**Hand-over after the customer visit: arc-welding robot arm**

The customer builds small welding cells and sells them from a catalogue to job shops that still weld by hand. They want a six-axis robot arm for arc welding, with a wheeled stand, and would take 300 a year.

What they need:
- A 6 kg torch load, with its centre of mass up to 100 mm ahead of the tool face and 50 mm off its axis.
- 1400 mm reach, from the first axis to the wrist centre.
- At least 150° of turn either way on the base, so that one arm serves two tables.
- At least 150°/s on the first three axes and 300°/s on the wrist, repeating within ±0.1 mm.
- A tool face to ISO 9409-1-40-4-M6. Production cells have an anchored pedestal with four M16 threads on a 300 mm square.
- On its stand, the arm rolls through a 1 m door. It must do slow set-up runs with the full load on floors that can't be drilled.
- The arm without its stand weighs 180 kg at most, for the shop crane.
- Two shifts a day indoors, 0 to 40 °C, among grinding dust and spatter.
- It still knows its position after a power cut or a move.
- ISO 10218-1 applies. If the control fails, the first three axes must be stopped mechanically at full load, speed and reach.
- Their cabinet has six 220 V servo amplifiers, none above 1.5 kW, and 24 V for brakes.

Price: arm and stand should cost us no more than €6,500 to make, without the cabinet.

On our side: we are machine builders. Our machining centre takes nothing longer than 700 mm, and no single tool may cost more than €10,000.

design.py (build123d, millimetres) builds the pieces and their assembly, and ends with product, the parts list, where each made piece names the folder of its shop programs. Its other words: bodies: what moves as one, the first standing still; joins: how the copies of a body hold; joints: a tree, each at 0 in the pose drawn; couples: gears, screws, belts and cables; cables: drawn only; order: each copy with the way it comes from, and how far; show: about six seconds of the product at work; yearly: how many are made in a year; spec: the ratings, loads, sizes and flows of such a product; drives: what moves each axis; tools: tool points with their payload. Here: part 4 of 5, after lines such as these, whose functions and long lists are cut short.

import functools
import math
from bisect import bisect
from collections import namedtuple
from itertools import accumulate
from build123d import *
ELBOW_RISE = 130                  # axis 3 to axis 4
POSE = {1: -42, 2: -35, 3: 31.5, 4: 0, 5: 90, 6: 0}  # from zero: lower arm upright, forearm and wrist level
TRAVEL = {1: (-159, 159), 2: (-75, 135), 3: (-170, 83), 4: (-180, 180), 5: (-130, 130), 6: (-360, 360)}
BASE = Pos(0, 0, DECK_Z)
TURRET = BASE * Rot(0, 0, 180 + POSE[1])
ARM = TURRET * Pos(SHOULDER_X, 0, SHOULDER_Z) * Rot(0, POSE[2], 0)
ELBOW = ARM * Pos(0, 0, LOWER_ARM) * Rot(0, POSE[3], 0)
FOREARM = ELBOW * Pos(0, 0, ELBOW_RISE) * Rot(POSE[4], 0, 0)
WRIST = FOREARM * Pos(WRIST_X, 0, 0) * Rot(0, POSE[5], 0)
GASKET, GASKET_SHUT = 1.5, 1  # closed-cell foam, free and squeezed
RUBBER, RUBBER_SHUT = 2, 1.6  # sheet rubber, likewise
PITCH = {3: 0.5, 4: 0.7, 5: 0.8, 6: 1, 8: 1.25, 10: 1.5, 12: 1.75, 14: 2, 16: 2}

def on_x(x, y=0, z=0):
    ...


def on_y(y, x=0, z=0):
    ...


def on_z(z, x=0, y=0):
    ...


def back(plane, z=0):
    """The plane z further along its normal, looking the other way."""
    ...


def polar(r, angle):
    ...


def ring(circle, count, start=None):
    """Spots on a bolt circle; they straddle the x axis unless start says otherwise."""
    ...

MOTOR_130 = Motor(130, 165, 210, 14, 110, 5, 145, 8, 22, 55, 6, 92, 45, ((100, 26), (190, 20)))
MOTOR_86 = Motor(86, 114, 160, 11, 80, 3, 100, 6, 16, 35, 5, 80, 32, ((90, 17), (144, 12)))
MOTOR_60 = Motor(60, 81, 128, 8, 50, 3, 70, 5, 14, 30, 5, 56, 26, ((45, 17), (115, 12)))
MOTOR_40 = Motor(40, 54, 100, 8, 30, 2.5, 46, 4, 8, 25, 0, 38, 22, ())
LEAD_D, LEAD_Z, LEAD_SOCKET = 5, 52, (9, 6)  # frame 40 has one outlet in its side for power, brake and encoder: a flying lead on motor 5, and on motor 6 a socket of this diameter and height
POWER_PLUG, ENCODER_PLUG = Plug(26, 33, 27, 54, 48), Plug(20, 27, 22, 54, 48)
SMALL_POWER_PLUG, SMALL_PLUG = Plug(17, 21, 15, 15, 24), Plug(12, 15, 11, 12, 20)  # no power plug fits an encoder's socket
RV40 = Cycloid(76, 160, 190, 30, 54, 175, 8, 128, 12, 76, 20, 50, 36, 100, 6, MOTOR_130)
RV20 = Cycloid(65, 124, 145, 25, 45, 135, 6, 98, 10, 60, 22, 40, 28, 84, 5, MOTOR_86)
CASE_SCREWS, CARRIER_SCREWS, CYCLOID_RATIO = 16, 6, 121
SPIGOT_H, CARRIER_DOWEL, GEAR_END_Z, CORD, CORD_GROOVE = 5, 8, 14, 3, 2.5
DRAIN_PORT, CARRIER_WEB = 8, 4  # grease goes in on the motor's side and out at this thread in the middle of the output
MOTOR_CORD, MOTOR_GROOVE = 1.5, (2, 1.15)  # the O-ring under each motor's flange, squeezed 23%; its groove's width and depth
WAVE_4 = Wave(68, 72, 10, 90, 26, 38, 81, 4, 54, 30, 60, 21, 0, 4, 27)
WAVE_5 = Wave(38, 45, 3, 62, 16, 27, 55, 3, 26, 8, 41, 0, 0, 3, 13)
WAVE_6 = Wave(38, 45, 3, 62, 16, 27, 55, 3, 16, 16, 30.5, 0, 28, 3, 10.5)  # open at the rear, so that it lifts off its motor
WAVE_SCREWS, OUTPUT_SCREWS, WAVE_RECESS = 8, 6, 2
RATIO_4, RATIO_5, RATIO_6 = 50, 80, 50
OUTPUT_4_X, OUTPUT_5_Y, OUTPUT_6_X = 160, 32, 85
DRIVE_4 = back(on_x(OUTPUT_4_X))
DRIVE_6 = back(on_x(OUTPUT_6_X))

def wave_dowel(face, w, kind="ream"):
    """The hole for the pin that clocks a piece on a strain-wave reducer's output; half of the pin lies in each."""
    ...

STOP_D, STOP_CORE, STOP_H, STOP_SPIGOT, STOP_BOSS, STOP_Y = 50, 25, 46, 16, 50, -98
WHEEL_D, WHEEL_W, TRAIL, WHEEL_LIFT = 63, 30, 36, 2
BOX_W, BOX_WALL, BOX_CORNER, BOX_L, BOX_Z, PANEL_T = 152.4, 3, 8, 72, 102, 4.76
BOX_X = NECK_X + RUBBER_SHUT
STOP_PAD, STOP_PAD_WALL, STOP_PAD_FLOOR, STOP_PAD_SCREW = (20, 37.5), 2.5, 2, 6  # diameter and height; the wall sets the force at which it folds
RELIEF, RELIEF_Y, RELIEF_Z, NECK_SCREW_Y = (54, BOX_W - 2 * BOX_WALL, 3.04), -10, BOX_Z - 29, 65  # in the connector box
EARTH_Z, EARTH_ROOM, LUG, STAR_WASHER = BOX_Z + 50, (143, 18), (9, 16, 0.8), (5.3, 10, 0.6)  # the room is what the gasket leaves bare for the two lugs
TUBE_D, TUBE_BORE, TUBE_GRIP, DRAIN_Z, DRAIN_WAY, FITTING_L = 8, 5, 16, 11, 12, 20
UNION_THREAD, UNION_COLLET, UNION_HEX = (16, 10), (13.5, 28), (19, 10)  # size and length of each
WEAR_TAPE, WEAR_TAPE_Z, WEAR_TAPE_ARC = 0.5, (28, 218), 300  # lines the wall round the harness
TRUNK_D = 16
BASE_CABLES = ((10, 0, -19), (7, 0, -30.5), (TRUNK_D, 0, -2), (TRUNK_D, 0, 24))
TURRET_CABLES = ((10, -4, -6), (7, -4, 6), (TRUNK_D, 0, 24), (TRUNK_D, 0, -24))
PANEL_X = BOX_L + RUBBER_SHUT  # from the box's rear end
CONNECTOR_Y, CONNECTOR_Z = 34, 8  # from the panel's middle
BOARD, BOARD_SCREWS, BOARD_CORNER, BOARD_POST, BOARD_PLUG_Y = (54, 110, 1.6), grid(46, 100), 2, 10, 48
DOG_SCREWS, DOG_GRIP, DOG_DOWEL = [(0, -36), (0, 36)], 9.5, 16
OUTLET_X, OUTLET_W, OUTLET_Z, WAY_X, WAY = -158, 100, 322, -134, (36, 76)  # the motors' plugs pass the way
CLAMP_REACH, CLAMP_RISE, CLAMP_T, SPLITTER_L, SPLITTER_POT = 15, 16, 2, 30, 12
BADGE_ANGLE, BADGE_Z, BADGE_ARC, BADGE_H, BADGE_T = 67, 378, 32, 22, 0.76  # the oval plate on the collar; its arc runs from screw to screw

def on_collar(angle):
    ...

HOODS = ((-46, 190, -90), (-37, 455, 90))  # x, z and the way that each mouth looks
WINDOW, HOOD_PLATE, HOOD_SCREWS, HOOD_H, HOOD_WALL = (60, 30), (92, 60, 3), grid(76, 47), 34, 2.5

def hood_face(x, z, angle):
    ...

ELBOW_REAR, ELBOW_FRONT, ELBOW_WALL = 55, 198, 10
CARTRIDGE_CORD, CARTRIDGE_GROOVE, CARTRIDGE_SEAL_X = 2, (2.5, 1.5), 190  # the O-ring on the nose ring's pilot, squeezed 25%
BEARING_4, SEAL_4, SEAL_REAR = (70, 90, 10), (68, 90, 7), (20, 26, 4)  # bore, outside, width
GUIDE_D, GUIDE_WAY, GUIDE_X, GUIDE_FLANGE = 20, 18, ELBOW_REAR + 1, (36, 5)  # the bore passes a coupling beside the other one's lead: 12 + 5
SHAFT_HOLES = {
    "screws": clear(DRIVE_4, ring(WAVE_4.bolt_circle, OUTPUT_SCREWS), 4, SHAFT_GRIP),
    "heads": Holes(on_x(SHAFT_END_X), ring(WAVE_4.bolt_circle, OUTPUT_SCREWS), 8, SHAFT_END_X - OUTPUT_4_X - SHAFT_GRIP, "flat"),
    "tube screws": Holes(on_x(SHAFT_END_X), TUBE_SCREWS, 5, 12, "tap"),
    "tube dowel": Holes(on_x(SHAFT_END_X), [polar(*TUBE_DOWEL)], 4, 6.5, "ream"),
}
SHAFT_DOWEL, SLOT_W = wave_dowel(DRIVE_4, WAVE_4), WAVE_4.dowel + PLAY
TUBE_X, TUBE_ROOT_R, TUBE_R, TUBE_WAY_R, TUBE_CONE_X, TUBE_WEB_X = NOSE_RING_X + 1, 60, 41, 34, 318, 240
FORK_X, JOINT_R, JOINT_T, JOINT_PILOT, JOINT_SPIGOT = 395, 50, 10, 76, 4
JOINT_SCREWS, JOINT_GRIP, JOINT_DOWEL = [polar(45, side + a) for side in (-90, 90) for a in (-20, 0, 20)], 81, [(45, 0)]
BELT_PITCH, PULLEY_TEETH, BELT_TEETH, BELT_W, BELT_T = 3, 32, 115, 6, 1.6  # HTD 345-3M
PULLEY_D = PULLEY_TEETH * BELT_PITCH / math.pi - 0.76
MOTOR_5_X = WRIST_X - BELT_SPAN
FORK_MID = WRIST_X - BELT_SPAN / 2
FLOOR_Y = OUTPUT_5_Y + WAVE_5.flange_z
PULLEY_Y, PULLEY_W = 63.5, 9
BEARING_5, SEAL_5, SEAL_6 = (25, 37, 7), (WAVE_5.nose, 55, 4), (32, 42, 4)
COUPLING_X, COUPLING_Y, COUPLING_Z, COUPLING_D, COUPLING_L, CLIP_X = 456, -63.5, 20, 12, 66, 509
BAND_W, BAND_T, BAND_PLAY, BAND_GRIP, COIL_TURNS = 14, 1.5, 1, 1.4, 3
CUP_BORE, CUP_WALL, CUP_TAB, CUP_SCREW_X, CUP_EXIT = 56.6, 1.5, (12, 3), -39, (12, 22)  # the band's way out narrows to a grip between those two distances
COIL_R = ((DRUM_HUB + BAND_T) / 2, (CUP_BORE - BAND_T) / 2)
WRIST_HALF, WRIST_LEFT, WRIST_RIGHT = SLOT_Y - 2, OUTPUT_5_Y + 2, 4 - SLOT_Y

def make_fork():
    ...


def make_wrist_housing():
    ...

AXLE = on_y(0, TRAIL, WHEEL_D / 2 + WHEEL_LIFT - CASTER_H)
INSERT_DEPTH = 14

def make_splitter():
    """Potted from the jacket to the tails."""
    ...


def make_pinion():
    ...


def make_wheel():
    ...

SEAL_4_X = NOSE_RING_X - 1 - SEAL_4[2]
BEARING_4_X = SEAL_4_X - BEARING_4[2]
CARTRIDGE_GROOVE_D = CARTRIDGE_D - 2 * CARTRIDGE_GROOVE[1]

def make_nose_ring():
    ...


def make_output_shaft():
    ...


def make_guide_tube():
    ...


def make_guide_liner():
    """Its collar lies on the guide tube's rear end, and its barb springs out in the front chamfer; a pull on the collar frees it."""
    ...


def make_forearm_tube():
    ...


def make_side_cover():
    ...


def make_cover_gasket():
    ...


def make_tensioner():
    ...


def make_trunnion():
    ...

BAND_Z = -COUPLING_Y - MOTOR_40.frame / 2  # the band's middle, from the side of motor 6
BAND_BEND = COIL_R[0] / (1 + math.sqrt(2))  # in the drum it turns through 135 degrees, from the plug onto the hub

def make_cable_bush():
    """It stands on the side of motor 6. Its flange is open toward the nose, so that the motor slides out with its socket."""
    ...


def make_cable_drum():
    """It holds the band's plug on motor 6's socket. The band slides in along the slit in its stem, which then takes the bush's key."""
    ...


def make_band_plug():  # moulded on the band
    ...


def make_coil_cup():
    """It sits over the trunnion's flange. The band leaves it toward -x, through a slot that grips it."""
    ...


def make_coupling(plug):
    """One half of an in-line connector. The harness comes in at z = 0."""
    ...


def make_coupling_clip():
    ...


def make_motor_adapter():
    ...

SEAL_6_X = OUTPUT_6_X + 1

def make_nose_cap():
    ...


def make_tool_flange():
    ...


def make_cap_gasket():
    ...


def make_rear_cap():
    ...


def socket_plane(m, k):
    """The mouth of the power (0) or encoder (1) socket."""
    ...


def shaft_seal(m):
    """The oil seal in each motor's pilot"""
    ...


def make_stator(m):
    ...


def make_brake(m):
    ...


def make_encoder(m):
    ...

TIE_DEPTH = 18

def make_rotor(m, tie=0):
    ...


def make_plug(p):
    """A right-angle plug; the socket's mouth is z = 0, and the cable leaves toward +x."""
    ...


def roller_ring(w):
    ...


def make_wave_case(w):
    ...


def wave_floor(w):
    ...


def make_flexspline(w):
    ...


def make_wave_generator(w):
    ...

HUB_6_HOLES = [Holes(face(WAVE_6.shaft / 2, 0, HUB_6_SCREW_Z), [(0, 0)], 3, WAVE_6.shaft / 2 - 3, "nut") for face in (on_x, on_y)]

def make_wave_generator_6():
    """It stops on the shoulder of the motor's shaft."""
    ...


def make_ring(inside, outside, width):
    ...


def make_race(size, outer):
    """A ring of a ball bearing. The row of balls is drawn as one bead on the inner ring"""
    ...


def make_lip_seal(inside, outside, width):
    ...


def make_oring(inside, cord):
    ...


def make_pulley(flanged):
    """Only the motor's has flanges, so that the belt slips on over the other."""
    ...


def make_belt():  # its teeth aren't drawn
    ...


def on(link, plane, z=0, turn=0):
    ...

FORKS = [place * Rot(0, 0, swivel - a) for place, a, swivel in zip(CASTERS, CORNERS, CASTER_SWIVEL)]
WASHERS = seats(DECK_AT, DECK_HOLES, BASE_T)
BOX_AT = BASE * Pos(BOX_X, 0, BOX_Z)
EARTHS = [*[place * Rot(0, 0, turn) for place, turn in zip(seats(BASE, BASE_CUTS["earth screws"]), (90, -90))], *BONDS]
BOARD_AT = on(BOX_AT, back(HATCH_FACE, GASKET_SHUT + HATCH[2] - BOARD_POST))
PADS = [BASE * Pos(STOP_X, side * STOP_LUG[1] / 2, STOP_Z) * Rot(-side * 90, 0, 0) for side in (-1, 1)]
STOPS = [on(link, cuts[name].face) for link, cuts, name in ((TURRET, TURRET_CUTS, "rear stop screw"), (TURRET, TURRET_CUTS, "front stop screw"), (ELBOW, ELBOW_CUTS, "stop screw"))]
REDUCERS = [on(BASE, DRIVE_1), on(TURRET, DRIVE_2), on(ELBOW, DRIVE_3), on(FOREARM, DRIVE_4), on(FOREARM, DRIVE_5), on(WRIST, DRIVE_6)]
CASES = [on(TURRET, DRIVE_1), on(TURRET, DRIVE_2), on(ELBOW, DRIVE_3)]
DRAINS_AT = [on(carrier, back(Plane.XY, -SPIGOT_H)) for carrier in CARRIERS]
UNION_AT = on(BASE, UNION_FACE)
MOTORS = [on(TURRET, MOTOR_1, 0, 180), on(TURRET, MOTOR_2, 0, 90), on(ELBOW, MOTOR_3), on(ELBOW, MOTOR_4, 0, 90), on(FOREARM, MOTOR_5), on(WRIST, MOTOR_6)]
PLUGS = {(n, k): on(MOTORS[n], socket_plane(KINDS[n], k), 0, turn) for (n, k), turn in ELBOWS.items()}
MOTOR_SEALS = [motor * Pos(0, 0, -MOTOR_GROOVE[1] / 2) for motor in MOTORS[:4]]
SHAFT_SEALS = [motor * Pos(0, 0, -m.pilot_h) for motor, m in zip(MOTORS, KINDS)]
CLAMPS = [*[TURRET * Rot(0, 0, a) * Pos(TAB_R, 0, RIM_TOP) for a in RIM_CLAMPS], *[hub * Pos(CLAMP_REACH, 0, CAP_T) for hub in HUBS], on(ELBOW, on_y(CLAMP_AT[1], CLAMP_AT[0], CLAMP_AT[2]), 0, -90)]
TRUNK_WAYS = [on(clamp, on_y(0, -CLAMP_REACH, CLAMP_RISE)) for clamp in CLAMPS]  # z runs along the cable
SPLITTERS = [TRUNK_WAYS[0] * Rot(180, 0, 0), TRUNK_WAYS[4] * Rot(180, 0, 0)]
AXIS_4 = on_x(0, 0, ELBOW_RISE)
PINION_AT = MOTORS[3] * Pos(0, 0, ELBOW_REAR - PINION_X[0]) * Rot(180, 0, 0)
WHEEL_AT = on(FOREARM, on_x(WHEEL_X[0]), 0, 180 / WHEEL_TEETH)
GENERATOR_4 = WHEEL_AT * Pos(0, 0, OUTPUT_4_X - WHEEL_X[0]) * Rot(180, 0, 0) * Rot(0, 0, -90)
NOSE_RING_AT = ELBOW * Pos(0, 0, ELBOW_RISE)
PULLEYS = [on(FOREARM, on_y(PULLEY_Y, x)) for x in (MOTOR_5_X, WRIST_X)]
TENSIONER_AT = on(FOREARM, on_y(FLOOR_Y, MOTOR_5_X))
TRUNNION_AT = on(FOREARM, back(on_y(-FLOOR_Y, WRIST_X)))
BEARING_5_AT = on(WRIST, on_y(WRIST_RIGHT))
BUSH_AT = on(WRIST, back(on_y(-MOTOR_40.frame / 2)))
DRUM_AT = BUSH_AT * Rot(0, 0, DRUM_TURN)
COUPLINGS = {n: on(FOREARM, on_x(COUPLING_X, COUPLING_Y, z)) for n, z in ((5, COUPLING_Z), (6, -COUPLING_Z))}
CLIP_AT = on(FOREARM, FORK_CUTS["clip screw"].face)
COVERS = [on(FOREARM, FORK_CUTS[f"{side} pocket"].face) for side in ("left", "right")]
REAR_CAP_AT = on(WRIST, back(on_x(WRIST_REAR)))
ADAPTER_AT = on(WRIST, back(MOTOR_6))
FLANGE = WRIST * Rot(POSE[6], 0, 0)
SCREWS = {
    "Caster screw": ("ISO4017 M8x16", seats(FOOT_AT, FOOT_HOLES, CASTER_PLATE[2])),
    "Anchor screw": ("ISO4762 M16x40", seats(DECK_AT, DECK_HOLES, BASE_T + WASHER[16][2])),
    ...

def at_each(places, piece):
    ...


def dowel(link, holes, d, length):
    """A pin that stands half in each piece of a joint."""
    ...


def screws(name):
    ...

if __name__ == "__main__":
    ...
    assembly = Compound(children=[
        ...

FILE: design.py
        MOTORS[2] * make_stator(MOTOR_86),  # Stator 86-1
        MOTORS[2] * make_rotor(MOTOR_86, RV20.tie),  # Rotor 86-1
        MOTORS[2] * make_brake(MOTOR_86),  # Brake 86-1
        MOTORS[2] * make_encoder(MOTOR_86),  # Encoder 86-1
        SHAFT_SEALS[2] * make_lip_seal(*shaft_seal(MOTOR_86)),  # Shaft seal 86-1
        MOTOR_SEALS[3] * make_oring(MOTOR_60.pilot, MOTOR_CORD),  # O-ring 60-1
        MOTORS[3] * make_stator(MOTOR_60),  # Stator 60-1
        MOTORS[3] * make_rotor(MOTOR_60),  # Rotor 60-1
        MOTORS[3] * make_brake(MOTOR_60),  # Brake 60-1
        MOTORS[3] * make_encoder(MOTOR_60),  # Encoder 60-1
        SHAFT_SEALS[3] * make_lip_seal(*shaft_seal(MOTOR_60)),  # Shaft seal 60-1
        *at_each([PLUGS[n, 0] for n in (2, 3)], make_plug(SMALL_POWER_PLUG)),  # Small power plug
        *at_each([PLUGS[n, 1] for n in (2, 3)], make_plug(SMALL_PLUG)),  # Small plug
        *at_each(SPLITTERS, make_splitter()),  # Harness splitter
        PINION_AT * make_pinion(),  # Pinion-1
        WHEEL_AT * make_wheel(),  # Gear wheel-1
        NOSE_RING_AT * make_nose_ring(),  # Nose ring-1
        on(NOSE_RING_AT, on_x(CARTRIDGE_SEAL_X)) * make_oring(CARTRIDGE_GROOVE_D, CARTRIDGE_CORD),  # Nose ring seal-1
        on(NOSE_RING_AT, DRIVE_4) * make_wave_case(WAVE_4),  # Wave case 4-1
        on(NOSE_RING_AT, DRIVE_4, WAVE_4.nose_z + 3) * make_ring(*roller_ring(WAVE_4)),  # Crossed roller 4-1
        REDUCERS[3] * make_flexspline(WAVE_4),  # Flexspline 4-1
        GENERATOR_4 * make_wave_generator(WAVE_4),  # Wave generator 4-1
        on(ELBOW, AXIS_4, BEARING_4_X) * make_race(BEARING_4, True),  # Outer ring 6814-1
        on(ELBOW, AXIS_4, BEARING_4_X) * make_race(BEARING_4, False),  # Inner ring 6814-1
        on(ELBOW, AXIS_4, SEAL_4_X) * make_lip_seal(*SEAL_4),  # Front seal-1
        on(ELBOW, back(AXIS_4, ELBOW_REAR + 2 + SEAL_REAR[2])) * make_lip_seal(*SEAL_REAR),  # Rear seal-1
        FOREARM * make_output_shaft(),  # Output shaft-1
        *[dowel(FOREARM, holes, 4, 12) for holes in (SHAFT_DOWEL, SHAFT_HOLES["tube dowel"])],  # Shaft dowel
        FOREARM * make_guide_tube(),  # Guide tube-1
        FOREARM * make_guide_liner(),  # Guide liner-1
        FOREARM * make_forearm_tube(),  # Forearm tube-1
        on(FOREARM, on_x(FORK_X - 5)) * Pos(*JOINT_DOWEL[0]) * make_ring(0, 4, 12),  # Fork dowel-1
        FOREARM * make_fork(),  # Fork-1
        *at_each(COVERS, make_cover_gasket()),  # Cover gasket
        *at_each([place * Pos(0, 0, GASKET_SHUT) for place in COVERS], make_side_cover()),  # Side cover
        TENSIONER_AT * make_tensioner(),  # Tensioner-1
        *at_each(MOTORS[4:], make_stator(MOTOR_40)),  # Stator 40
        *at_each(MOTORS[4:], make_rotor(MOTOR_40)),  # Rotor 40
        *at_each(MOTORS[4:], make_brake(MOTOR_40)),  # Brake 40
        *at_each(MOTORS[4:], make_encoder(MOTOR_40)),  # Encoder 40
        *at_each(SHAFT_SEALS[4:], make_lip_seal(*shaft_seal(MOTOR_40))),  # Shaft seal 40
        BUSH_AT * make_ring(0, *LEAD_SOCKET),  # Motor socket-1
        PULLEYS[0] * make_pulley(True),  # Pulley-1
        PULLEYS[1] * make_pulley(False),  # Output pulley-1
        on(FOREARM, on_y(PULLEY_Y + (PULLEY_W - BELT_W) / 2, FORK_MID)) * make_belt(),  # Belt-1
        REDUCERS[4] * make_wave_case(WAVE_5),  # Wave case 5-1
        REDUCERS[4] * Pos(0, 0, WAVE_5.nose_z + 3) * make_ring(*roller_ring(WAVE_5)),  # Crossed roller 5-1
        on(WRIST, on_y(OUTPUT_5_Y)) * make_flexspline(WAVE_5),  # Flexspline 5-1
        REDUCERS[4] * make_wave_generator(WAVE_5),  # Wave generator 5-1
        TRUNNION_AT * make_trunnion(),  # Trunnion-1
        BUSH_AT * make_cable_bush(),  # Cable bush-1
        DRUM_AT * make_cable_drum(),  # Cable drum-1
        DRUM_AT * make_band_plug(),  # Band plug-1
        TRUNNION_AT * make_coil_cup(),  # Coil cup-1
        CLIP_AT * make_coupling_clip(),  # Coupling clip-1
        COUPLINGS[5] * make_coupling(False),  # Socket 5-1
        COUPLINGS[5] * make_coupling(True),  # Plug 5-1
        COUPLINGS[6] * make_coupling(False),  # Socket 6-1
        COUPLINGS[6] * make_coupling(True),  # Plug 6-1
        BEARING_5_AT * make_race(BEARING_5, True),  # Outer ring 6805-1
        BEARING_5_AT * make_race(BEARING_5, False),  # Inner ring 6805-1
        WRIST * make_wrist_housing(),  # Wrist housing-1
        on(WRIST, on_y(WRIST_LEFT + SEAL_5[2])) * Rot(180, 0, 0) * make_lip_seal(*SEAL_5),  # Wrist seal-1
        *[dowel(link, wave_dowel(face, w), w.dowel, 10) for link, face, w in ((WRIST, on_y(OUTPUT_5_Y), WAVE_5), (FLANGE, DRIVE_6.offset(WAVE_RECESS), WAVE_6))],  # Wrist dowel
        REAR_CAP_AT * make_cap_gasket(),  # Cap gasket-1
        REAR_CAP_AT * Pos(0, 0, GASKET_SHUT) * make_rear_cap(),  # Rear cap-1
        ADAPTER_AT * make_motor_adapter(),  # Motor adapter-1
        REDUCERS[5] * make_wave_case(WAVE_6),  # Wave case 6-1
        REDUCERS[5] * Pos(0, 0, WAVE_6.nose_z + 3) * make_ring(*roller_ring(WAVE_6)),  # Crossed roller 6-1
        on(FLANGE, DRIVE_6) * make_flexspline(WAVE_6),  # Flexspline 6-1
        REDUCERS[5] * make_wave_generator_6(),  # Wave generator 6-1
        WRIST * make_nose_cap(),  # Nose cap-1
        on(WRIST, on_x(SEAL_6_X)) * make_lip_seal(*SEAL_6),  # Flange seal-1
        FLANGE * make_tool_flange(),  # Tool flange-1
        *screws("Caster screw"),  # Caster screw
        *screws("Anchor screw"),  # Anchor screw
        *screws("Stop screw"),  # Stop screw
        *screws("Pad screw"),  # Pad screw
        *screws("Dog screw"),  # Dog screw
        *screws("Apron screw"),  # Apron screw
        *screws("Plate screw"),  # Plate screw
        *screws("Box screw"),  # Box screw
        *screws("Relief screw"),  # Relief screw
        *screws("Earth screw"),  # Earth screw
        *screws("Hatch screw"),  # Hatch screw
        *screws("Socket screw"),  # Socket screw
        *screws("Board screw"),  # Board screw
        *screws("Carrier screw 40E"),  # Carrier screw 40E
        *screws("Carrier screw 20E"),  # Carrier screw 20E
        *screws("Case screw 40E"),  # Case screw 40E
        *screws("Case screw 20E"),  # Case screw 20E
        *screws("Motor screw 130"),  # Motor screw 130
        *screws("Motor screw 86"),  # Motor screw 86
        *screws("Motor screw 60"),  # Motor screw 60
        *screws("Motor screw 40"),  # Motor screw 40
        *screws("Gear screw 40E"),  # Gear screw 40E
        *screws("Gear screw 20E"),  # Gear screw 20E
        *screws("Tab screw"),  # Tab screw
        *screws("Clamp screw"),  # Clamp screw
        *screws("Hub clamp screw"),  # Hub clamp screw
        *screws("Grease plug"),  # Grease plug
        *screws("Drain plug"),  # Drain plug
        *screws("Cap screw"),  # Cap screw
        *screws("Hood screw"),  # Hood screw
        *screws("Nose ring screw"),  # Nose ring screw
        *screws("Reducer 4 screw"),  # Reducer 4 screw
        *screws("Output 4 screw"),  # Output 4 screw
        *screws("Set screw M4"),  # Set screw M4
        *screws("Set screw M3"),  # Set screw M3
        *screws("Hub screw"),  # Hub screw
        *screws("Tube screw"),  # Tube screw
        *screws("Fork screw"),  # Fork screw
        *screws("Clip screw"),  # Clip screw
        *screws("Cup screw"),  # Cup screw
        *screws("Reducer 5 screw"),  # Reducer 5 screw
        *screws("Output 5 screw"),  # Output 5 screw
        *screws("Tensioner screw"),  # Tensioner screw
        *screws("Trunnion screw"),  # Trunnion screw
        *screws("Cover screw"),  # Cover screw
        *screws("Reducer 6 screw"),  # Reducer 6 screw
        *screws("Flange screw"),  # Flange screw
        *screws("Rear cap screw"),  # Rear cap screw
    ])


# ================================================================ the product
CREAM, BLACK, ORANGE, GREY = "#e6e1cf paint", "#232425 paint", "#e0560b paint", "#9a9a92 paint"
STEEL, CAST_ALLOY, BAR_ALLOY = "mild steel S235", "aluminium A356", "aluminium 6061-T6"


def made(name, material, finish):
    return {name: {"folder": name.lower().replace(" ", "_"), "material": material, "finish": finish}}


def bought(name, finish="steel", material="steel", grams=None, threads=None):
    return {"bought": name, "finish": finish, "material": material, **({"grams": grams} if grams else {}), **({"threads": threads} if threads else {})}


def thread(d, plane, depth, spots=((0, 0),), male=False):
    """Threads from a face inward."""
    return [{"male": male, "d": d, "pitch": PITCH.get(d, 1.5) if len(spots) > 1 or d < 12 else 1, "from": [*plane.from_local_coords((*s, 0))], "to": [*plane.from_local_coords((*s, -depth))]} for s in spots]


def motor_pieces(m, name, kg, finish, tie=0):
    socket = lambda k: thread(m.sockets[k][1], socket_plane(m, k), m.sockets[k][1] / 2 + 0.5, male=True) if m.sockets else []
    flange = thread(m.screw, back(Plane.XY), m.flange, ring(m.circle, 4)) if m is MOTOR_40 else []
    return {
        **({} if m.sockets else {"Motor socket": bought(name, "zinc steel", "brass", 2)}),
        f"Shaft seal {m.frame}": bought(name, "black rubber", "rubber NBR", m.frame // 30),
        f"Stator {m.frame}": bought(name, finish, grams=round(560 * kg), threads=socket(0) + flange),
        f"Rotor {m.frame}": bought(name, grams=round(240 * kg), threads=thread(tie, back(Plane.XY, -m.shaft_l), TIE_DEPTH) if tie else None),
        f"Brake {m.frame}": bought(name, finish, grams=round(160 * kg)),
        f"Encoder {m.frame}": bought(name, finish, "aluminium", round(40 * kg), socket(1)),
    }


def cycloid_pieces(rv, size, kg):
    name = f"cycloidal reducer size {size}, ratio {CYCLOID_RATIO}, with output seal and a drain in its output"
    return {
        f"Case {size}": bought(name, grams=round(330 * kg)),
        f"Carrier {size}": bought(name, grams=round(530 * kg), threads=thread(rv.bolt, back(Plane.XY), 2 * rv.bolt + 1, ring(rv.bolt_circle, CARRIER_SCREWS)) + thread(DRAIN_PORT, back(Plane.XY, -SPIGOT_H), SPIGOT_H + CARRIER_WEB)),
        f"Main bearing {size}": bought(name, "chrome", grams=round(50 * kg)),
        f"Input gear {size}": bought(name, "blackened steel", grams=round(40 * kg)),
        f"O-ring {size}": {"bought": f"ORING {rv.pilot - 2 * CORD_GROOVE:g}x{CORD}"},
    }


def wave_pieces(w, axis, name, case, roller, cup, generator):
    return {
        f"Wave case {axis}": bought(name, grams=case),
        f"Crossed roller {axis}": bought(name, "chrome", grams=roller),
        f"Flexspline {axis}": bought(name, grams=cup, threads=thread(4, back(Plane.XY, wave_floor(w)), 9, ring(w.bolt_circle, OUTPUT_SCREWS))),
        f"Wave generator {axis}": bought(name, "blackened steel", grams=generator, threads=[t for holes in HUB_6_HOLES for t in thread(3, holes.face, (w.shaft - MOTOR_40.shaft) / 2)] if w is WAVE_6 else None),
    }


def plug_piece(p, name, grams):
    return bought(name, "black plastic", "zinc", grams, thread(p.thread, back(Plane.XY, -p.thread / 2), p.thread / 2))


CASTER = f"levelling caster {WHEEL_D} mm, with screw-down rubber foot, 250 kg"
BUFFER = f"buffer bush {STOP_D} x 13 x {STOP_H}, polyurethane bonded on an E355 steel core"
CONNECTOR = "heavy-duty power connector size 10B, coded A, two levers, 20 poles 500 V 16 A and 12 poles 250 V 10 A"
SIGNAL_CONNECTOR = "heavy-duty signal connector size 10B, coded B, two levers, screened, 42 poles 50 V"
COUPLING = f"screened push-pull in-line connector size 1B, metal shell {COUPLING_D} mm, 14 poles 250 V 2 A, coded"
PIECES = {
    **made("Stand foot", STEEL, ORANGE), **made("Stand column", STEEL, ORANGE), **made("Stand gusset", STEEL, ORANGE), **made("Stand deck", STEEL, ORANGE),
    **made("Base", "ductile iron", BLACK), **made("Box wall", STEEL, BLACK), **made("Box panel", STEEL, BLACK), **made("Relief plate", STEEL, BLACK), **made("Battery hatch", STEEL, BLACK),
    **made("Rating plate", "aluminium 5052-H32", "aluminium"), **made("Battery board", "FR4", "green plastic"), **made("Stop pad", "aluminium 6063-T6", BLACK),
    **made("Turret", "ductile iron", CREAM), **made("Zero tab", BAR_ALLOY, CREAM), **made("Stop dog", "alloy steel 42CrMo4", CREAM),  # the dog's bar is bought quenched and tempered
    **made("Cable apron", "PA12", "white plastic"), **made("Turret plate", "aluminium 5052-H32", "#55504a paint"),
    **made("Lower arm", CAST_ALLOY, CREAM), **made("Shoulder cap", STEEL, CREAM), **made("Elbow cap", STEEL, CREAM), **made("Cable hood", "ABS", "#e6e1cf plastic"),
    **made("Elbow housing", CAST_ALLOY, CREAM), **made("Nose ring", BAR_ALLOY, CREAM),
    **made("Pinion", "alloy steel 42CrMo4", "steel"), **made("Gear wheel", "alloy steel 42CrMo4", "steel"),
    **made("Output shaft", "steel C45", "steel"), **made("Guide tube", "steel C45", "steel"),
    **made("Forearm tube", CAST_ALLOY, CREAM), **made("Fork", CAST_ALLOY, CREAM), **made("Side cover", "ABS", "#1b1c1d plastic"),  # all ABS here is a flame-retardant grade, UL 94 V-0 at 2 mm
    **made("Tensioner", STEEL, "zinc steel"), **made("Trunnion", "steel C45", "blackened steel"),
    **made("Wrist housing", CAST_ALLOY, CREAM), **made("Rear cap", "PA12", CREAM), **made("Motor adapter", BAR_ALLOY, "aluminium"),
    **made("Cable bush", "PA12", "white plastic"), **made("Cover gasket", "foam", "black rubber"), **made("Cap gasket", "foam", "black rubber"),
    **made("Cable drum", "PA12", "white plastic"), **made("Coil cup", "PA12", "white plastic"), **made("Guide liner", "PA12", "white plastic"),
    **made("Box gasket", "rubber NBR", "black rubber"), **made("Hatch gasket", "foam", "black rubber"),
    **made("Nose cap", BAR_ALLOY, CREAM), **made("Tool flange", "steel C45", "blackened steel"),
    "Caster plate": bought(CASTER, "zinc steel", grams=350),
    "Caster fork": bought(CASTER, "#d8cfae plastic", grams=450),
    "Caster wheel": bought(CASTER, "#3a3a3c plastic", "PA6", 200),
    "Caster foot": bought(CASTER, "black rubber", "rubber NBR", 70),
    "Caster thumb wheel": bought(CASTER, "#8c1a14 plastic", "PA6", 20),
    "Anchor washer": {"bought": "ISO7089 M16"},
    "Shoulder washer": {"bought": "ISO7089 M12"},
    "Elbow washer": {"bought": "ISO7089 M10"},
    "Hub clamp nut": {"bought": "ISO7040 M5"},
    "Standoff": {"bought": f"STANDOFF M3x{BOARD_POST}"},
    "Carrier dowel": {"bought": f"ISO2338 {CARRIER_DOWEL}x20"},
    "Fork dowel": {"bought": "ISO2338 4x12"},
    "Shaft dowel": {"bought": "ISO2338 4x12"},
    "Wrist dowel": {"bought": "ISO2338 3x10"},
    "Dog dowel": bought(f"hardened dowel pin ISO 8734 A {DOG_DOWEL} x 32"),
    "Stop core": bought(BUFFER, "zinc steel", grams=174),
    "Stop buffer": bought(BUFFER, "black rubber", "TPU", 77),
    "Wear tape": bought(f"self-adhesive nylon slide tape {WEAR_TAPE} mm", "white plastic", "PA6", 74),
    "Drain fitting": bought(f"straight push-in fitting M{DRAIN_PORT} for {TUBE_D} mm tube", "brass", "brass", 14, thread(DRAIN_PORT, Plane.XY, 8, male=True)),
    "Drain outlet": bought(f"push-in bulkhead union M{UNION_THREAD[0]}, {TUBE_D} mm tube to M{DRAIN_PORT} female", "brass", "brass", 36,
                           [{**t, "pitch": PITCH[UNION_THREAD[0]]} for t in thread(UNION_THREAD[0], Plane.XY, UNION_THREAD[1], male=True)] + thread(DRAIN_PORT, on_z(UNION_HEX[1]), UNION_HEX[1])),
    "V-ring": bought("V-ring seal VL-275, free bore 247 mm, for seats of 265 to 290 mm", "black rubber", "rubber NBR", 29),
    "Socket gasket": bought("flange gasket for a size 10B bulkhead housing", "black rubber", "rubber NBR", 4),
    "Earth lug": bought("crimped ring cable lug M5, 2.5 mm2", "zinc steel", "copper", 1.2),
    "Earth washer": bought("serrated lock washer DIN 6798 A 5.3", "zinc steel", grams=0.3),
    **{f"{side} {part}": bought(name, finish, material, grams) for side, name in (("Base", CONNECTOR), ("Signal", SIGNAL_CONNECTOR))
       for part, finish, material, grams in (("socket", GREY, "aluminium", 150), ("plug", GREY, "aluminium", 260), ("latch", "zinc steel", "steel", 20))},
    "Grommet": bought(f"slit strain-relief grommet {WAY[1]} x {WAY[0]} for an 11 mm wall, four cables", "black rubber", "rubber NBR", 15),
    "Base grommet": bought(f"slit strain-relief grommet {WAY[1]} x {WAY[0]} for a 3 mm wall, four cables", "black rubber", "rubber NBR", 12),
    **{f"O-ring {m.frame}": {"bought": f"ORING {m.pilot}x{MOTOR_CORD}"} for m in (MOTOR_130, MOTOR_86, MOTOR_60)},
    "Nose ring seal": {"bought": f"ORING {CARTRIDGE_GROOVE_D:g}x{CARTRIDGE_CORD}"},
    "Band plug": bought(f"keyed motor plug, 14 poles 250 V 2 A, moulded on a screened high-flex flat cable {BAND_W} x {BAND_T}", "black plastic", "PA6", 24),
    "Coupling clip": bought(f"twin clip for {COUPLING_D} mm connectors, one screw", "black plastic", "PA6", 6),
    **{f"{part} {n}": bought(f"{COUPLING} {code}", "zinc steel", "brass", 14) for n, code in ((5, "A"), (6, "B")) for part in ("Socket", "Plug")},
    "Cable clamp": bought(f"cushioned cable clamp {TRUNK_D} mm, one screw", "zinc steel", grams=16),
    "Harness splitter": bought(f"potted breakout boot for a {TRUNK_D} mm hybrid cable", "#77797c plastic", "PA6", 25),
    "Grease nipple": bought("grease nipple DIN 71412 A M6", "zinc steel", grams=3, threads=thread(6, Plane.XY, 5.5, male=True)),
    "Power plug": plug_piece(POWER_PLUG, "keyed right-angle motor plug, 6 poles 500 V 25 A", 110),
    "Encoder plug": plug_piece(ENCODER_PLUG, "keyed right-angle encoder plug, 9 poles", 70),
    "Small power plug": plug_piece(SMALL_POWER_PLUG, "keyed right-angle motor plug M17, 6 poles 500 V 14 A", 40),
    "Small plug": plug_piece(SMALL_PLUG, "keyed right-angle encoder plug M12, 8 poles 30 V", 18),
    **motor_pieces(MOTOR_130, "AC servo motor frame 130, 220 V 1.5 kW 4.8 N m 3000 rpm (4500 at most), with 24 V 12 N m brake, absolute encoder, thermal protector and shaft oil seal", 8.4, BLACK, RV40.tie),
    **motor_pieces(MOTOR_86, "AC servo motor frame 86, 220 V 750 W 2.4 N m 3000 rpm (5000 at most), with 24 V 2.5 N m brake, absolute encoder, thermal protector and shaft oil seal", 3.6, "#a8a596 paint", RV20.tie),
    **motor_pieces(MOTOR_60, "AC servo motor frame 60, 220 V 200 W 0.64 N m 3000 rpm (6000 at most), with 24 V 1.3 N m brake, absolute encoder and shaft oil seal", 1.4, GREY),
    **motor_pieces(MOTOR_40, "AC servo motor frame 40, 220 V 100 W 0.32 N m 3000 rpm (6000 at most), with 24 V 0.32 N m brake, absolute encoder and shaft oil seal", 0.65, BLACK),
    **cycloid_pieces(RV40, "40E", 9.3), **cycloid_pieces(RV20, "20E", 4.7),
    **wave_pieces(WAVE_4, 4, f"strain wave reducer size 20, hollow shaft, sealed, ratio {RATIO_4}", 335, 50, 600, 255),
    **wave_pieces(WAVE_5, 5, f"strain wave reducer size 17, flat, input shaft, sealed, ratio {RATIO_5}", 195, 33, 125, 60),
    **wave_pieces(WAVE_6, 6, f"strain wave reducer size 17, flat, for a motor flange, with set-screw hub, ratio {RATIO_6}", 180, 33, 110, 55),
    "Outer ring 6814": bought("ball bearing 6814-2RS C3 70 x 90 x 10", "chrome", grams=90),
    "Inner ring 6814": bought("ball bearing 6814-2RS C3 70 x 90 x 10", "chrome", grams=45),
    "Outer ring 6805": bought("ball bearing 6805-2RS 25 x 37 x 7", "chrome", grams=15),
    "Inner ring 6805": bought("ball bearing 6805-2RS 25 x 37 x 7", "chrome", grams=7),
    **{name: bought("shaft seal {} x {} x {}".format(*size), "black rubber", "rubber NBR", grams)
       for name, size, grams in (("Front seal", SEAL_4, 22), ("Rear seal", SEAL_REAR, 3), ("Wrist seal", SEAL_5, 4), ("Flange seal", SEAL_6, 3))},
    **{name: bought(f"toothed pulley HTD 3M, {PULLEY_TEETH} teeth, {kind}", "aluminium", "aluminium", 16, thread(3, on_x(PULLEY_D / 2, 0, PULLEY_W / 2), (PULLEY_D - MOTOR_40.shaft) / 2))
       for name, kind in (("Pulley", "flanged"), ("Output pulley", "plain"))},
    "Belt": bought(f"toothed belt HTD {BELT_TEETH * BELT_PITCH}-3M-{BELT_W}", "black rubber", "rubber CR", 6),
    **{name: {"bought": size} for name, (size, _) in SCREWS.items()},
    "Anchor screw": {"bought": SCREWS["Anchor screw"][0], "finish": "zinc steel"},
}


def run(name, first=1, last=None):
    """Copies of one piece by their numbers; all screws of a set if no last is given."""
    return [f"{name}-{k}" for k in range(first, (last or len(SCREWS[name][1])) + 1)]


def ones(*names):
    return [f"{name}-1" for name in names]


def fixed_part(frame, k=1):
    return [f"{part} {frame}-{k}" for part in ("Stator", "Brake", "Encoder", "Shaft seal")]


def case_part(size, k=1):
    return [f"Case {size}-{k}", *run(f"Main bearing {size}", 2 * k - 1, 2 * k)]


def stop_part(k):
    return [f"Stop {part}-{k}" for part in ("core", "buffer", "screw")]


def earth_part(k):
    return [f"Earth {part}-{k}" for part in ("lug", "washer", "screw")]


def wave_unit(axis):
    return ones(f"Wave case {axis}", f"Crossed roller {axis}", f"Flexspline {axis}", f"Wave generator {axis}")


BODIES = {
    "frame": ["Base-1"],
    "turret": [*ones("Turret", "Zero tab", "Stop dog", "Dog dowel", "Cable apron", "Turret plate", "Grommet", "Harness splitter"), *[c for name in ("Tab", "Dog", "Apron", "Plate") for c in run(f"{name} screw")],
               *case_part("40E", 1), *case_part("40E", 2), *run("O-ring 40E", 1, 2), *run("O-ring 130", 1, 2), *run("Case screw 40E"), *fixed_part(130, 1), *fixed_part(130, 2), *stop_part(1), *stop_part(2), *earth_part(3),
               *run("Motor screw 130"), *run("Power plug", 1, 2), *run("Encoder plug", 1, 2), *run("Cable clamp", 1, 2), *run("Clamp screw", 1, 2), *run("Grease nipple", 1, 2), *run("Grease plug", 1, 2)],
    "lower arm": [*ones("Lower arm", "Shoulder cap", "Elbow cap", "Carrier 20E"), "Carrier 40E-2", *run("Carrier dowel", 2, 3), *run("Carrier screw 40E", 7), *run("Carrier screw 20E"), *run("Cap screw"), *run("Drain plug", 2),
                  *run("Cable hood", 1, 2), *run("Hood screw"), *run("Cable clamp", 3, 4), *run("Hub clamp screw"), *run("Hub clamp nut", 1, 2), *earth_part(4),
                  *run("Shoulder washer", 1, CARRIER_SCREWS), *run("Elbow washer", 1, CARRIER_SCREWS)],
    "elbow": [*ones("Elbow housing", "O-ring 20E", "O-ring 86", "O-ring 60", "Nose ring", "Nose ring seal", "Wave case 4", "Crossed roller 4", "Outer ring 6814", "Front seal", "Rear seal"), "Harness splitter-2",
              *case_part("20E"), *run("Case screw 20E"), *fixed_part(86), *fixed_part(60), *run("Motor screw 86"), *run("Motor screw 60"), *run("Small power plug", 1, 2), *run("Small plug", 1, 2), *stop_part(3),
              *run("Nose ring screw"), *run("Reducer 4 screw"), "Cable clamp-5", "Clamp screw-3", *run("Grease nipple", 3, 4), *run("Grease plug", 3, 4)],
    "forearm": [*ones("Forearm tube", "Fork", "Fork dowel", "Output shaft", "Guide tube", "Guide liner", "Flexspline 4", "Inner ring 6814", "Tensioner", "Belt", "Wave case 5", "Crossed roller 5", "Trunnion", "Inner ring 6805"),
                *ones("Coil cup", "Coupling clip", "Socket 5", "Plug 5", "Socket 6", "Plug 6"), *fixed_part(40, 1), *run("Shaft dowel", 1, 2), *run("Side cover", 1, 2), *run("Cover gasket", 1, 2), *run("Motor screw 40", 1, 4),
                *[c for name in ("Output 4", "Tube", "Fork", "Clip", "Cup", "Reducer 5", "Tensioner", "Trunnion", "Cover") for c in run(f"{name} screw")]],
    "wrist": [*ones("Wrist housing", "Flexspline 5", "Wrist dowel", "Wrist seal", "Outer ring 6805", "Cable bush", "Cable drum", "Band plug", "Motor socket", "Rear cap", "Cap gasket", "Motor adapter", "Wave case 6", "Crossed roller 6", "Nose cap", "Flange seal"),
              *fixed_part(40, 2), *run("Motor screw 40", 5), *run("Output 5 screw"), *run("Reducer 6 screw"), *run("Rear cap screw")],
    "flange": [*ones("Tool flange", "Flexspline 6"), "Wrist dowel-2", *run("Flange screw")],
    "rotor 1": ones("Rotor 130", "Input gear 40E", "Gear screw 40E"),
    "rotor 2": ["Rotor 130-2", "Input gear 40E-2", "Gear screw 40E-2"],
    "rotor 3": ones("Rotor 86", "Input gear 20E", "Gear screw 20E"),
    "rotor 4": ones("Rotor 60", "Pinion", "Set screw M4"),
    "input 4": [*ones("Gear wheel", "Wave generator 4"), *run("Set screw M4", 2)],
    "rotor 5": ones("Rotor 40", "Pulley", "Set screw M3"),
    "input 5": ["Wave generator 5-1", "Output pulley-1", "Set screw M3-2"],
    "rotor 6": ["Rotor 40-2", "Wave generator 6-1", *run("Hub screw")],
    **{f"caster {k}": [f"Caster {part}-{k}" for part in ("fork", "foot", "thumb wheel")] for k in range(1, 5)},
    **{f"wheel {k}": [f"Caster wheel-{k}"] for k in range(1, 5)},
}


UP, DOWN, FORE, AFT, LEFT, RIGHT = (0, 0, 1), (0, 0, -1), (1, 0, 0), (-1, 0, 0), (0, 1, 0), (0, -1, 0)


def point(link, *p):
    return [round(v, 3) for v in (link * Pos(*p)).position]


def way(link, *v):
    return [round(c, 6) for c in ((link * Pos(*v)).position - link.position).normalized()]


def hinge(name, parent, child, link, axis=(0, 0, 1), number=None):
    travel = {"range": [limit - POSE[number] for limit in TRAVEL[number]]} if number else {}
    return {"name": name, "type": "hinge", "on": parent, "moves": child, "at": point(link, 0, 0, 0), "axis": way(link, *axis), **travel}

JOINTS = [
    hinge("axis 1", "frame", "turret", REDUCERS[0], number=1),
    hinge("axis 2", "turret", "lower arm", REDUCERS[1], number=2),
    hinge("axis 3", "lower arm", "elbow", REDUCERS[2], number=3),
    hinge("axis 4", "elbow", "forearm", REDUCERS[3], (0, 0, -1), 4),
    hinge("axis 5", "forearm", "wrist", REDUCERS[4], number=5),
    hinge("axis 6", "wrist", "flange", REDUCERS[5], (0, 0, -1), 6),
    *[hinge(f"motor {n + 1}", parent, f"rotor {n + 1}", MOTORS[n], (0, 0, 1 if n < 3 else -1)) for n, parent in enumerate(("turret", "turret", "elbow", "elbow", "forearm", "wrist"))],
    hinge("wave 4", "elbow", "input 4", REDUCERS[3], (0, 0, -1)),
    hinge("wave 5", "forearm", "input 5", REDUCERS[4]),
    # Each caster stands on its foot, which lifts its wheel and stops its swivel. Foot and thumb wheel are drawn fast to the fork, screwed down
    *[{**hinge(f"swivel {k}", "frame", f"caster {k}", fork), "holds_by": [f"Caster plate-{k}", f"Caster fork-{k}"]} for k, fork in enumerate(FORKS, 1)],
    *[{**hinge(f"roll {k}", f"caster {k}", f"wheel {k}", on(fork, AXLE)), "holds_by": [f"Caster fork-{k}", f"Caster wheel-{k}"]} for k, fork in enumerate(FORKS, 1)],
]


def geared(follows, axis, ratio, *between):
    return {"follows": follows, "drive": f"axis {axis}", "ratio": ratio, "between": list(between), "unit": True}


def drive(axis, frame, k, rated, peak, speed):
    return {"joint": f"axis {axis}", "by": [f"Stator {frame}-{k}", f"Rotor {frame}-{k}"], "rated": rated, "peak": peak, "speed": speed, "brake": True}


def via(body, link, *stations):
    """Points of a cable's way on one link, each a place and a heading."""
    return [[body, point(link, *at), way(link, *heading)] for at, heading in stations]


def into_plug(body, n, k):
    p = ((POWER_PLUG, ENCODER_PLUG) if n < 2 else (SMALL_POWER_PLUG, SMALL_PLUG))[k]
    return via(body, PLUGS[n, k], ((p.reach, 0, p.rise), AFT))


def round_pedestal(r, angle, z, heading):
    """A station in the base's cable room; heading 0 runs counter-clockwise, 90 upward."""
    along, up = polar(1, heading)
    return (*polar(r, angle), z), (*polar(along, angle + 90), up)


# The harness is tied side by side into one band. It lies on the base's floor, and rolls round the pedestal in a U at half the angle of axis 1:
# the U stands at 77 degrees at one end of the range and at 236 at the other
LOOP_ANGLE, LOOP_Z, LOOP_R = 135, 30, 70
INSERT_X, GROMMET_X = PANEL_X + PANEL_T + RUBBER_SHUT - INSERT_DEPTH, BOX_X + RELIEF[2] + 2


def through_base(k, r, entry, rise):
    """From the base's grommet round the pedestal at radius r, and up through the apron and the turret's grommet."""
    (_, outlet_x, outlet_y), top = TURRET_CABLES[k], LOOP_Z + 2 * LOOP_R
    return via("frame", BASE, ((GROMMET_X, RELIEF_Y + BASE_CABLES[k][2], RELIEF_Z), AFT), entry, round_pedestal(r, 74, LOOP_Z, 0), round_pedestal(r, LOOP_ANGLE, LOOP_Z, 0),
               round_pedestal(r, LOOP_ANGLE + math.degrees(LOOP_R / r), LOOP_Z + LOOP_R, 90), round_pedestal(r, LOOP_ANGLE, top, 180), round_pedestal(r, LOOP_ANGLE / 2, top, 180)) + \
        via("turret", TURRET, round_pedestal(r, 228 - outlet_y / 2, top, 180), rise, ((WAY_X + outlet_x, outlet_y, OUTLET_Z - 10), UP))


def to_socket(y, z, *bends):
    """A loop in the connector box, and its end on a socket's insert."""
    return via("frame", BOX_AT, *bends, ((INSERT_X, y, CONNECTOR_Z + z), FORE))


def from_grommet(k, z=0):
    return via("frame", BASE, ((GROMMET_X, RELIEF_Y + BASE_CABLES[k][2], RELIEF_Z + z), FORE))


def coil():
    """The band: out of its plug, through the drum's slot, clockwise round the hub as it widens, and out of the cup"""
    (hub, wall), z, steps = COIL_R, -COUPLING_Y - FLOOR_Y, round(4 * COIL_TURNS - POSE[5] / 90)
    start, sweep = -90 - POSE[5], 360 * COIL_TURNS - POSE[5]
    stations = []
    for k in range(steps + 1):
        left, angle = 1 - k / steps, start - sweep * k / steps
        r, widening = wall - (wall - hub) * left ** 2, 2 * (wall - hub) * left / math.radians(sweep)
        stations.append(((*polar(r, angle), z), Vector(polar(r, angle - 90)) + Vector(polar(widening if k else 0, angle))))
    return via("wrist", DRUM_AT, ((COUPLING_D / 2, 0, BAND_Z), FORE), ((2 * BAND_BEND, -BAND_BEND, BAND_Z), RIGHT)) + via("wrist", TRUNNION_AT, stations[0]) + \
        via("forearm", TRUNNION_AT, *stations[1:], ((-CUP_EXIT[1], -wall, z), AFT))


def round_drum(side):
    """From the turret's outlet down to the clamp on its rim, on the left (1) or right (-1)."""
    along_rim = [((-10, 130, 294), (1, 0.05, -0.3))] if side > 0 else []
    return via("turret", TURRET, ((-116, side * 78, 365), (0.4, side * 0.75, -0.05)), ((-70, side * 116, 332), (0.7, side * 0.2, -0.75)), *along_rim) + \
        via("turret", TRUNK_WAYS[side < 0], ((0, 0, 0), (0, 0, -side)))


def from_splitter(k, x, y):
    return via(("turret", "elbow")[k], SPLITTERS[k], ((x, y, SPLITTER_POT), UP), ((x, y, SPLITTER_L), UP))


def through_hood(k):
    """Into the lower arm's hollow under a hood, or for the upper hood out of it."""
    stations = [((HOOD_PLATE[0] / 2, 0, 19), (-1, 0, -0.15)), ((0, 0, -4), (-1, 0, -0.85)), ((-68, 0, -36), AFT)]
    return via("lower arm", on(ARM, hood_face(*HOODS[k])), *([(at, -Vector(heading)) for at, heading in stations[::-1]] if k else stations))


def to_wrist(side):
    """From the elbow's splitter over motor 4, through the hollow of axis 4, and past motor 5 to a coupling."""
    y = side * 3.5
    return from_splitter(1, y, -6) + via("elbow", ELBOW, ((44 + y, 86, 92), UP), ((42 + y, 82, 152), UP), ((30 + y, 46, 182), (-0.4, -1, 0)), ((8 + y, y, 154), DOWN), ((GUIDE_X - 18, y, ELBOW_RISE), FORE), ((GUIDE_X + 10, y, ELBOW_RISE), FORE)) + \
        via("forearm", FOREARM, ((OUTPUT_4_X + 20, y, 0), FORE), ((TUBE_CONE_X, 4 * y, 8 * side), FORE), ((FORK_X + 8, 0, 14 * side), FORE), ((432, -34, 15 * side), (0.2, -1, 0)), ((COUPLING_X, COUPLING_Y, side * COUPLING_Z), FORE))


def into_coupling(n):
    return via("forearm", COUPLINGS[n], ((0, 0, COUPLING_L), DOWN))


def from_lug(body, k):
    return via(body, EARTHS[k], ((0, -LUG[1], 2.3), RIGHT))


def cable(d, through, finish="black rubber"):
    return {"d": d, "finish": finish, "through": through}


# Supply and stop circuit. Amplifiers, brake relays and the safety relay stand in the cabinet, which plugs into the base's two sockets.
#   220 V three-phase from one amplifier an axis: motors 1 and 2, 7 A (21 peak); motor 3, 4 A (12); motor 4, 1.6 A (4.8); motors 5 and 6, 1 A (3). Each cable has its earth core.
#   24 V, 3 A from the cabinet's supply through one relay an axis: the six spring-applied brakes, as a pair in each motor's power cable.
#   5 V, 0.15 A from each amplifier: the six absolute encoders, on screened pairs with their serial data.
#   3.6 V, 0.3 mA from the battery board on the hatch: keeps the encoders' turn counts, by two leads to the encoders' battery poles in the signal socket.
#   Power socket, left: two 16 A poles to a phase for motors 1 and 2, and one for motor 3 (15 of 20); one 10 A pole to a phase for motors 4 to 6 (9 of 12); the brakes on the rest, with one return.
#   Signal socket, right: four poles and a screen for each encoder, the battery pair, and a pair for each of the three thermal protectors, which trip their amplifiers (38 of 42).
#   Motor 1 has a power and an encoder cable; one grey hybrid cable has motor 2's cores, the other those of motors 3 to 6. Power cores: 1.5 mm2 for motors 1 and 2, 0.75 for 3, 0.5 for 4, 0.25 for 5 and 6.
#   Motors 5 and 6: each lead ends in a coupling of 14 poles: two to a phase, earth, the brake pair, and five for the encoder. From coupling 6 the flat band runs on to the motor's socket.
#   The grommet grips the four jackets. Behind it the cores go on as sleeved tails, in loops that let the panel come 100 mm off the box.
#   Earth: a 2.5 mm2 lead from each socket's earth terminal to the milled face of the base's neck, and one from the turret to the lower arm; masked from paint, under toothed washers. Each motor earths its link.
#   Each hybrid cable ends in a potted breakout boot, where its cores go on as sleeved tails. The harness's ties aren't drawn
#   The two cables from the base's plugs to the cabinet belong to the cabinet, and are left out with it
#   The stop buttons on cabinet and pendant open the safety relay, which cuts the amplifiers and drops all brakes. Each amplifier trips on overload.
TRUNK, EARTH = "#808286 plastic", "#a9c23a plastic"
# The hybrid cable hangs free for 390 mm over axis 2 and 560 mm over axis 3, enough for both ends of their ranges.
CABLES = [
    cable(10, through_base(0, 83, ((104, -6, 58), (-0.7, 0.9, -0.5)), ((-98, -6, 226), (-0.4, 0.1, 1))) + into_plug("turret", 0, 0)),
    cable(7, through_base(1, 73.5, ((98, -14, 58), (-0.7, 0.9, -0.5)), ((-94, 6, 226), (-0.4, 0.1, 1))) + via("turret", TURRET, ((-139, 44, 420), (0, 0.4, 1)), ((-141, 52, 490), (0, -0.3, 1))) + into_plug("turret", 0, 1)),
    cable(TRUNK_D, through_base(2, 96, ((107, 17, 58), (-0.55, 1, -0.9)), ((-99, 23, 230), (-0.25, 0.1, 1))) + round_drum(1)[:-1] + via("turret", SPLITTERS[0], ((0, 0, -SPLITTER_POT), UP)), TRUNK),
    cable(10, from_splitter(0, -3.5, 0) + into_plug("turret", 1, 0)),
    cable(7, from_splitter(0, 5, 0) + via("turret", TURRET, ((121, 122, 302), (0.15, 0.85, 0.45))) + into_plug("turret", 1, 1)),
    cable(TRUNK_D, through_base(3, 114, ((107, 43, 58), (-0.55, 1, -0.8)), ((-103, -27, 230), (-0.15, 0.2, 1))) + round_drum(-1) + via("turret", TURRET, ((134, -127, 276), (1, -0.12, -0.08)), ((231, -163, 316), (0.45, -0.4, 0.8)))
          + via("lower arm", TRUNK_WAYS[2], ((0, 0, 0), UP)) + through_hood(0) + through_hood(1) + via("lower arm", TRUNK_WAYS[3], ((0, 0, 0), UP))
          + via("elbow", ELBOW, ((188, -152, 80), (0.75, 0.6, -0.35)), ((215, -10, 30), LEFT), ((178, 78, 48), (-0.8, 0.55, 0.25))) + via("elbow", SPLITTERS[1], ((0, 0, -SPLITTER_POT), UP)), TRUNK),
    cable(7.5, from_splitter(1, 6, 2) + via("elbow", ELBOW, ((42, 113, 78), (-0.25, 1, 0.25)), ((61, 145, 61), (0.9, -0.15, -1))) + into_plug("elbow", 2, 0)),
    cable(5, from_splitter(1, 0, 7) + via("elbow", ELBOW, ((46, 120, 60), (0, 1, -0.3))) + into_plug("elbow", 2, 1)),
    cable(6, from_splitter(1, -0.5, 0) + via("elbow", ELBOW, ((36, 95, 88), (-0.2, 0, 1))) + into_plug("elbow", 3, 0)),
    cable(5, from_splitter(1, -6.5, 2) + via("elbow", ELBOW, ((12, 104, 82), (-0.6, 0.3, 1)), ((-14, 104, 160), (-1, -0.5, 0.45))) + into_plug("elbow", 3, 1)),
    cable(LEAD_D, to_wrist(1)),
    cable(LEAD_D, to_wrist(-1)),
    cable(LEAD_D, via("forearm", FOREARM, ((MOTOR_5_X + MOTOR_40.frame / 2, FLOOR_Y - LEAD_Z, 0), FORE), ((493, -22, 0), RIGHT), ((493, -45, 0), RIGHT), ((511, COUPLING_Y, -6), (1, 0, -0.45)),
                      ((528, COUPLING_Y, -12), FORE), ((544, COUPLING_Y, 4), UP), ((528, COUPLING_Y, COUPLING_Z), AFT)) + into_coupling(5)),
    cable(BAND_T, coil() + into_coupling(6)),
    cable(7, from_grommet(0) + to_socket(-42, -10, ((53, -27, -54), (1, -0.95, -0.8)), ((47, -69, -42), (-1, -0.1, 1)))),
    cable(7, from_grommet(2, -4) + to_socket(-40, 8, ((31, -29, -55), (0, -1, -0.65)), ((29, -67, -29), (-0.1, 0.05, 1)))),
    cable(7, from_grommet(3, -4) + to_socket(-40, 22, ((38, -11, -63), (0.1, -1, -0.3)), ((66, -67, -52), (0.3, -0.2, 1)), ((39, -57, 11), (-0.05, 0.5, 1)))),
    cable(5, from_grommet(1) + to_socket(36, 20, ((23, -36, 21), (-0.2, 0.35, 1)), ((35, 10, 55), LEFT))),
    cable(5, from_grommet(2, 4) + to_socket(34, 6, ((30, -18, 11), (-0.35, -0.35, 1)), ((34, 15, 48), (-0.25, 1, -0.35)))),
    cable(5, from_grommet(3, 4) + to_socket(40, -10, ((31, -6, -7), (-0.3, -0.7, 1)), ((33, 21, 35), (-0.35, 1, -0.5)))),
    cable(3, via("frame", BOARD_AT, ((0, -BOARD_PLUG_Y, BOARD[2]), UP)) + to_socket(24, -16, ((38, 8, -53), (0.05, -1, 0.35)), ((42, -1, -15), (-0.25, 1, 0.4)))),
    cable(3, via("frame", BOARD_AT, ((0, BOARD_PLUG_Y, BOARD[2]), UP)) + to_socket(24, 14, ((46, 20, 68), (0, -1, 0.15)), ((47, -8, 40), (-0.15, 0.55, -1)))),
    cable(3.5, from_lug("frame", 0) + to_socket(44, 26, ((13, -1, 68), (-0.55, 1, -0.3)), ((28, 64, 59), (-0.25, 0.3, -1))), EARTH),
    cable(3.5, from_lug("frame", 1) + to_socket(-46, 27, ((25, 1, 57), (-0.45, -1, 0.2)), ((30, -67, 59), (-0.25, -0.25, -1))), EARTH),
    cable(3.5, from_lug("turret", 2) + via("turret", TURRET, ((40, -172, 280), (1, 0.2, 0.05)), ((134, -144, 284), FORE), ((218, -172, 320), (0.45, -0.4, 0.8))) + via("lower arm", ARM, ((-13, -191, 0), UP), ((-21, -185, 51), (-0.3, 0.1, 1)), ((-10, -181, 84), (0.65, -0.15, 1))) + via("lower arm", EARTHS[3], ((0, -LUG[1], 2.3), LEFT)), EARTH),
    cable(TUBE_D, via("frame", DRAINS_AT[0], ((0, 0, FITTING_L - TUBE_GRIP), UP), ((0, 0, FITTING_L), UP)) + via("frame", BASE, ((0, 0, DRAIN_Z + 40), DOWN), ((0, 40, DRAIN_Z), LEFT))
          + via("frame", UNION_AT, ((0, 0, -UNION_COLLET[1]), UP), ((0, 0, TUBE_GRIP - UNION_COLLET[1]), UP)), "white plastic"),  # reducer 1's drain tube
]


def put(copies, link=None, v=(0, 0, 1), travel=60):
    """One step of the assembly: the copies come from direction v of that link."""
    return {"put": copies if isinstance(copies, list) else [copies], **({"from": way(link, *v), "travel": travel} if link else {})}


def fasten(name, first=1, last=None):
    size, places = SCREWS[name]
    return put(run(name, first, last), places[first - 1], travel=int(size.split("x")[1]) + 2)


def group(name, *steps):
    return {"group": name, "steps": list(steps)}


def reducer_steps(size, n, k):
    """A cycloidal reducer, with its O-ring, into its housing."""
    return [group(f"reducer {n}", put([*case_part(size, k), f"Carrier {size}-{k}"]), put(f"O-ring {size}-{k}", CASES[n - 1], UP, 25)),
            put(f"@reducer {n}", CASES[n - 1], DOWN, 130), fasten(f"Case screw {size}", CASE_SCREWS * (k - 1) + 1, CASE_SCREWS * k)]


def motor_steps(size, frame, n, k):
    """A motor, with its input gear, onto its housing."""
    return [group(f"motor {n}", put([*fixed_part(frame, k), f"Rotor {frame}-{k}"]), put(f"O-ring {frame}-{k}", MOTORS[n - 1], DOWN, 60),
                  put(f"Input gear {size}-{k}", MOTORS[n - 1], DOWN, 60), fasten(f"Gear screw {size}", k, k)),
            put(f"Grease nipple-{n}", MOTORS[n - 1], UP, 10), fasten("Grease plug", n, n),
            put(f"@motor {n}", MOTORS[n - 1], UP, 300), fasten(f"Motor screw {frame}", 4 * k - 3, 4 * k)]


def cap_group(k, cap):
    """A hub cap, with its cable clamp."""
    place = CLAMPS[k + 1]
    return group(cap, put(f"{cap}-1"), put(f"Cable clamp-{k + 2}", place, UP, 20), fasten("Hub clamp screw", k, k), put(f"Hub clamp nut-{k}", place, DOWN, 10))


def clamp_steps(k, screw, splitter=0):
    """A cable clamp, with the splitter that it holds."""
    pair = [group(f"splitter {splitter}", put(f"Harness splitter-{splitter}"), put(f"Cable clamp-{k}", SPLITTERS[splitter - 1], DOWN, 25))] if splitter else []
    return [*pair, put(f"@splitter {splitter}" if splitter else f"Cable clamp-{k}", CLAMPS[k - 1], UP, 20), fasten("Clamp screw", screw, screw)]


def from_side(name, places, lift, first=1):
    """The copies of one pattern come in toward its middle, and then go home along their own axes."""
    middle = sum((place.position for place in places), Vector()) / len(places)
    return [{"put": [f"{name}-{first + k}"], "path": [[lift * c for c in way(place, *UP)], [round(4 * c, 3) for c in place.position - middle]]} for k, place in enumerate(places)]


def through_axis_4(n, z):
    """A wrist lead's socket: from behind the elbow along the hollow forearm, and out through the fork's window."""
    moves = ((0, 0, -z), (0, -COUPLING_Y, 0), (-COUPLING_X, 0, 0))
    return {"put": [f"Socket {n}-1"], "path": [[round(c, 3) for c in (FOREARM * Pos(*move)).position - FOREARM.position] for move in moves]}


def stop_steps(k):
    return [put(stop_part(k)[:2], STOPS[k - 1], UP, 20), fasten("Stop screw", k, k)]


def pad_steps(k):
    return [put(f"Stop pad-{k}", PADS[k - 1], UP, 15), put(f"Pad screw-{k}", PADS[k - 1], UP, STOP_PAD[1] + 12)]


def earth_steps(k):
    return [*[put(part, EARTHS[k - 1], UP, 10) for part in earth_part(k)[:2]], fasten("Earth screw", k, k)]


def cover_steps(k):
    return [put(f"Cover gasket-{k}", COVERS[k - 1], UP, 30), put(f"Side cover-{k}", COVERS[k - 1], UP, 30), fasten("Cover screw", 6 * k - 5, 6 * k)]


# The harness is made and tested as one loom. It is laid in the open base, and its plugs are passed up through the turret, before the turret is lowered.
# Its two wrist leads go through axis 4 from the rear with their sockets on, one after the other, before motor 5 and the liner are in.
ORDER = [
    group("stand", put("Stand foot-1"), put("Stand column-1", BASE), *[put(f"Stand gusset-{k + 1}", BASE) for k in range(4)], put("Stand deck-1", BASE),
          *[put([f"Caster {part}-{k + 1}" for part in ("plate", "fork", "wheel", "foot", "thumb wheel")], BASE, DOWN) for k in range(4)],
          *[step for k in range(0, 16, 4) for step in from_side("Caster screw", SCREWS["Caster screw"][1][k:k + 4], 17, k + 1)]),
    put("@stand"),
    group("turret", put("Turret-1"), *reducer_steps("40E", 1, 1), put("Drain fitting-1", BASE, DOWN, 15), put("Zero tab-1", BASE, DOWN), fasten("Tab screw"),
          put("Dog dowel-1", BASE, DOWN, 20), put("Stop dog-1", BASE, DOWN, 20), fasten("Dog screw"), put("Cable apron-1", BASE, DOWN, 20), fasten("Apron screw"), put("Grommet-1", BASE, UP, 20),
          put("Turret plate-1", TURRET * on_collar(BADGE_ANGLE).location, UP, 10), fasten("Plate screw", 1, 1), fasten("Plate screw", 2, 2), *stop_steps(1), *stop_steps(2)),
    group("base", put("Base-1"), {"put": ["Wear tape-1"], "in_place": "wound"}, put("Carrier dowel-1", BASE, UP, 20), *pad_steps(1), *pad_steps(2),
          put("V-ring-1", BASE, UP, 30), put("@turret", BASE, UP, 120), fasten("Carrier screw 40E", 1, 6),
          put("Drain outlet-1", UNION_AT, UP, 35), fasten("Drain plug", 1, 1)),  # the drain tube is drawn out through its hole, pushed into the union, and goes back with it
    put("@base", BASE), *from_side("Anchor washer", WASHERS, 10), *from_side("Anchor screw", SCREWS["Anchor screw"][1], 45),
    *motor_steps("40E", 130, 1, 1), *reducer_steps("40E", 2, 2), *motor_steps("40E", 130, 2, 2),
    group("lower arm", put("Lower arm-1"), put(run("Carrier dowel", 2, 3), ARM, LEFT, 50)),
    put("@lower arm", ARM, RIGHT), put(run("Shoulder washer", 1, CARRIER_SCREWS), ARM, RIGHT, 30), fasten("Carrier screw 40E", 7), fasten("Drain plug", 2, 2),
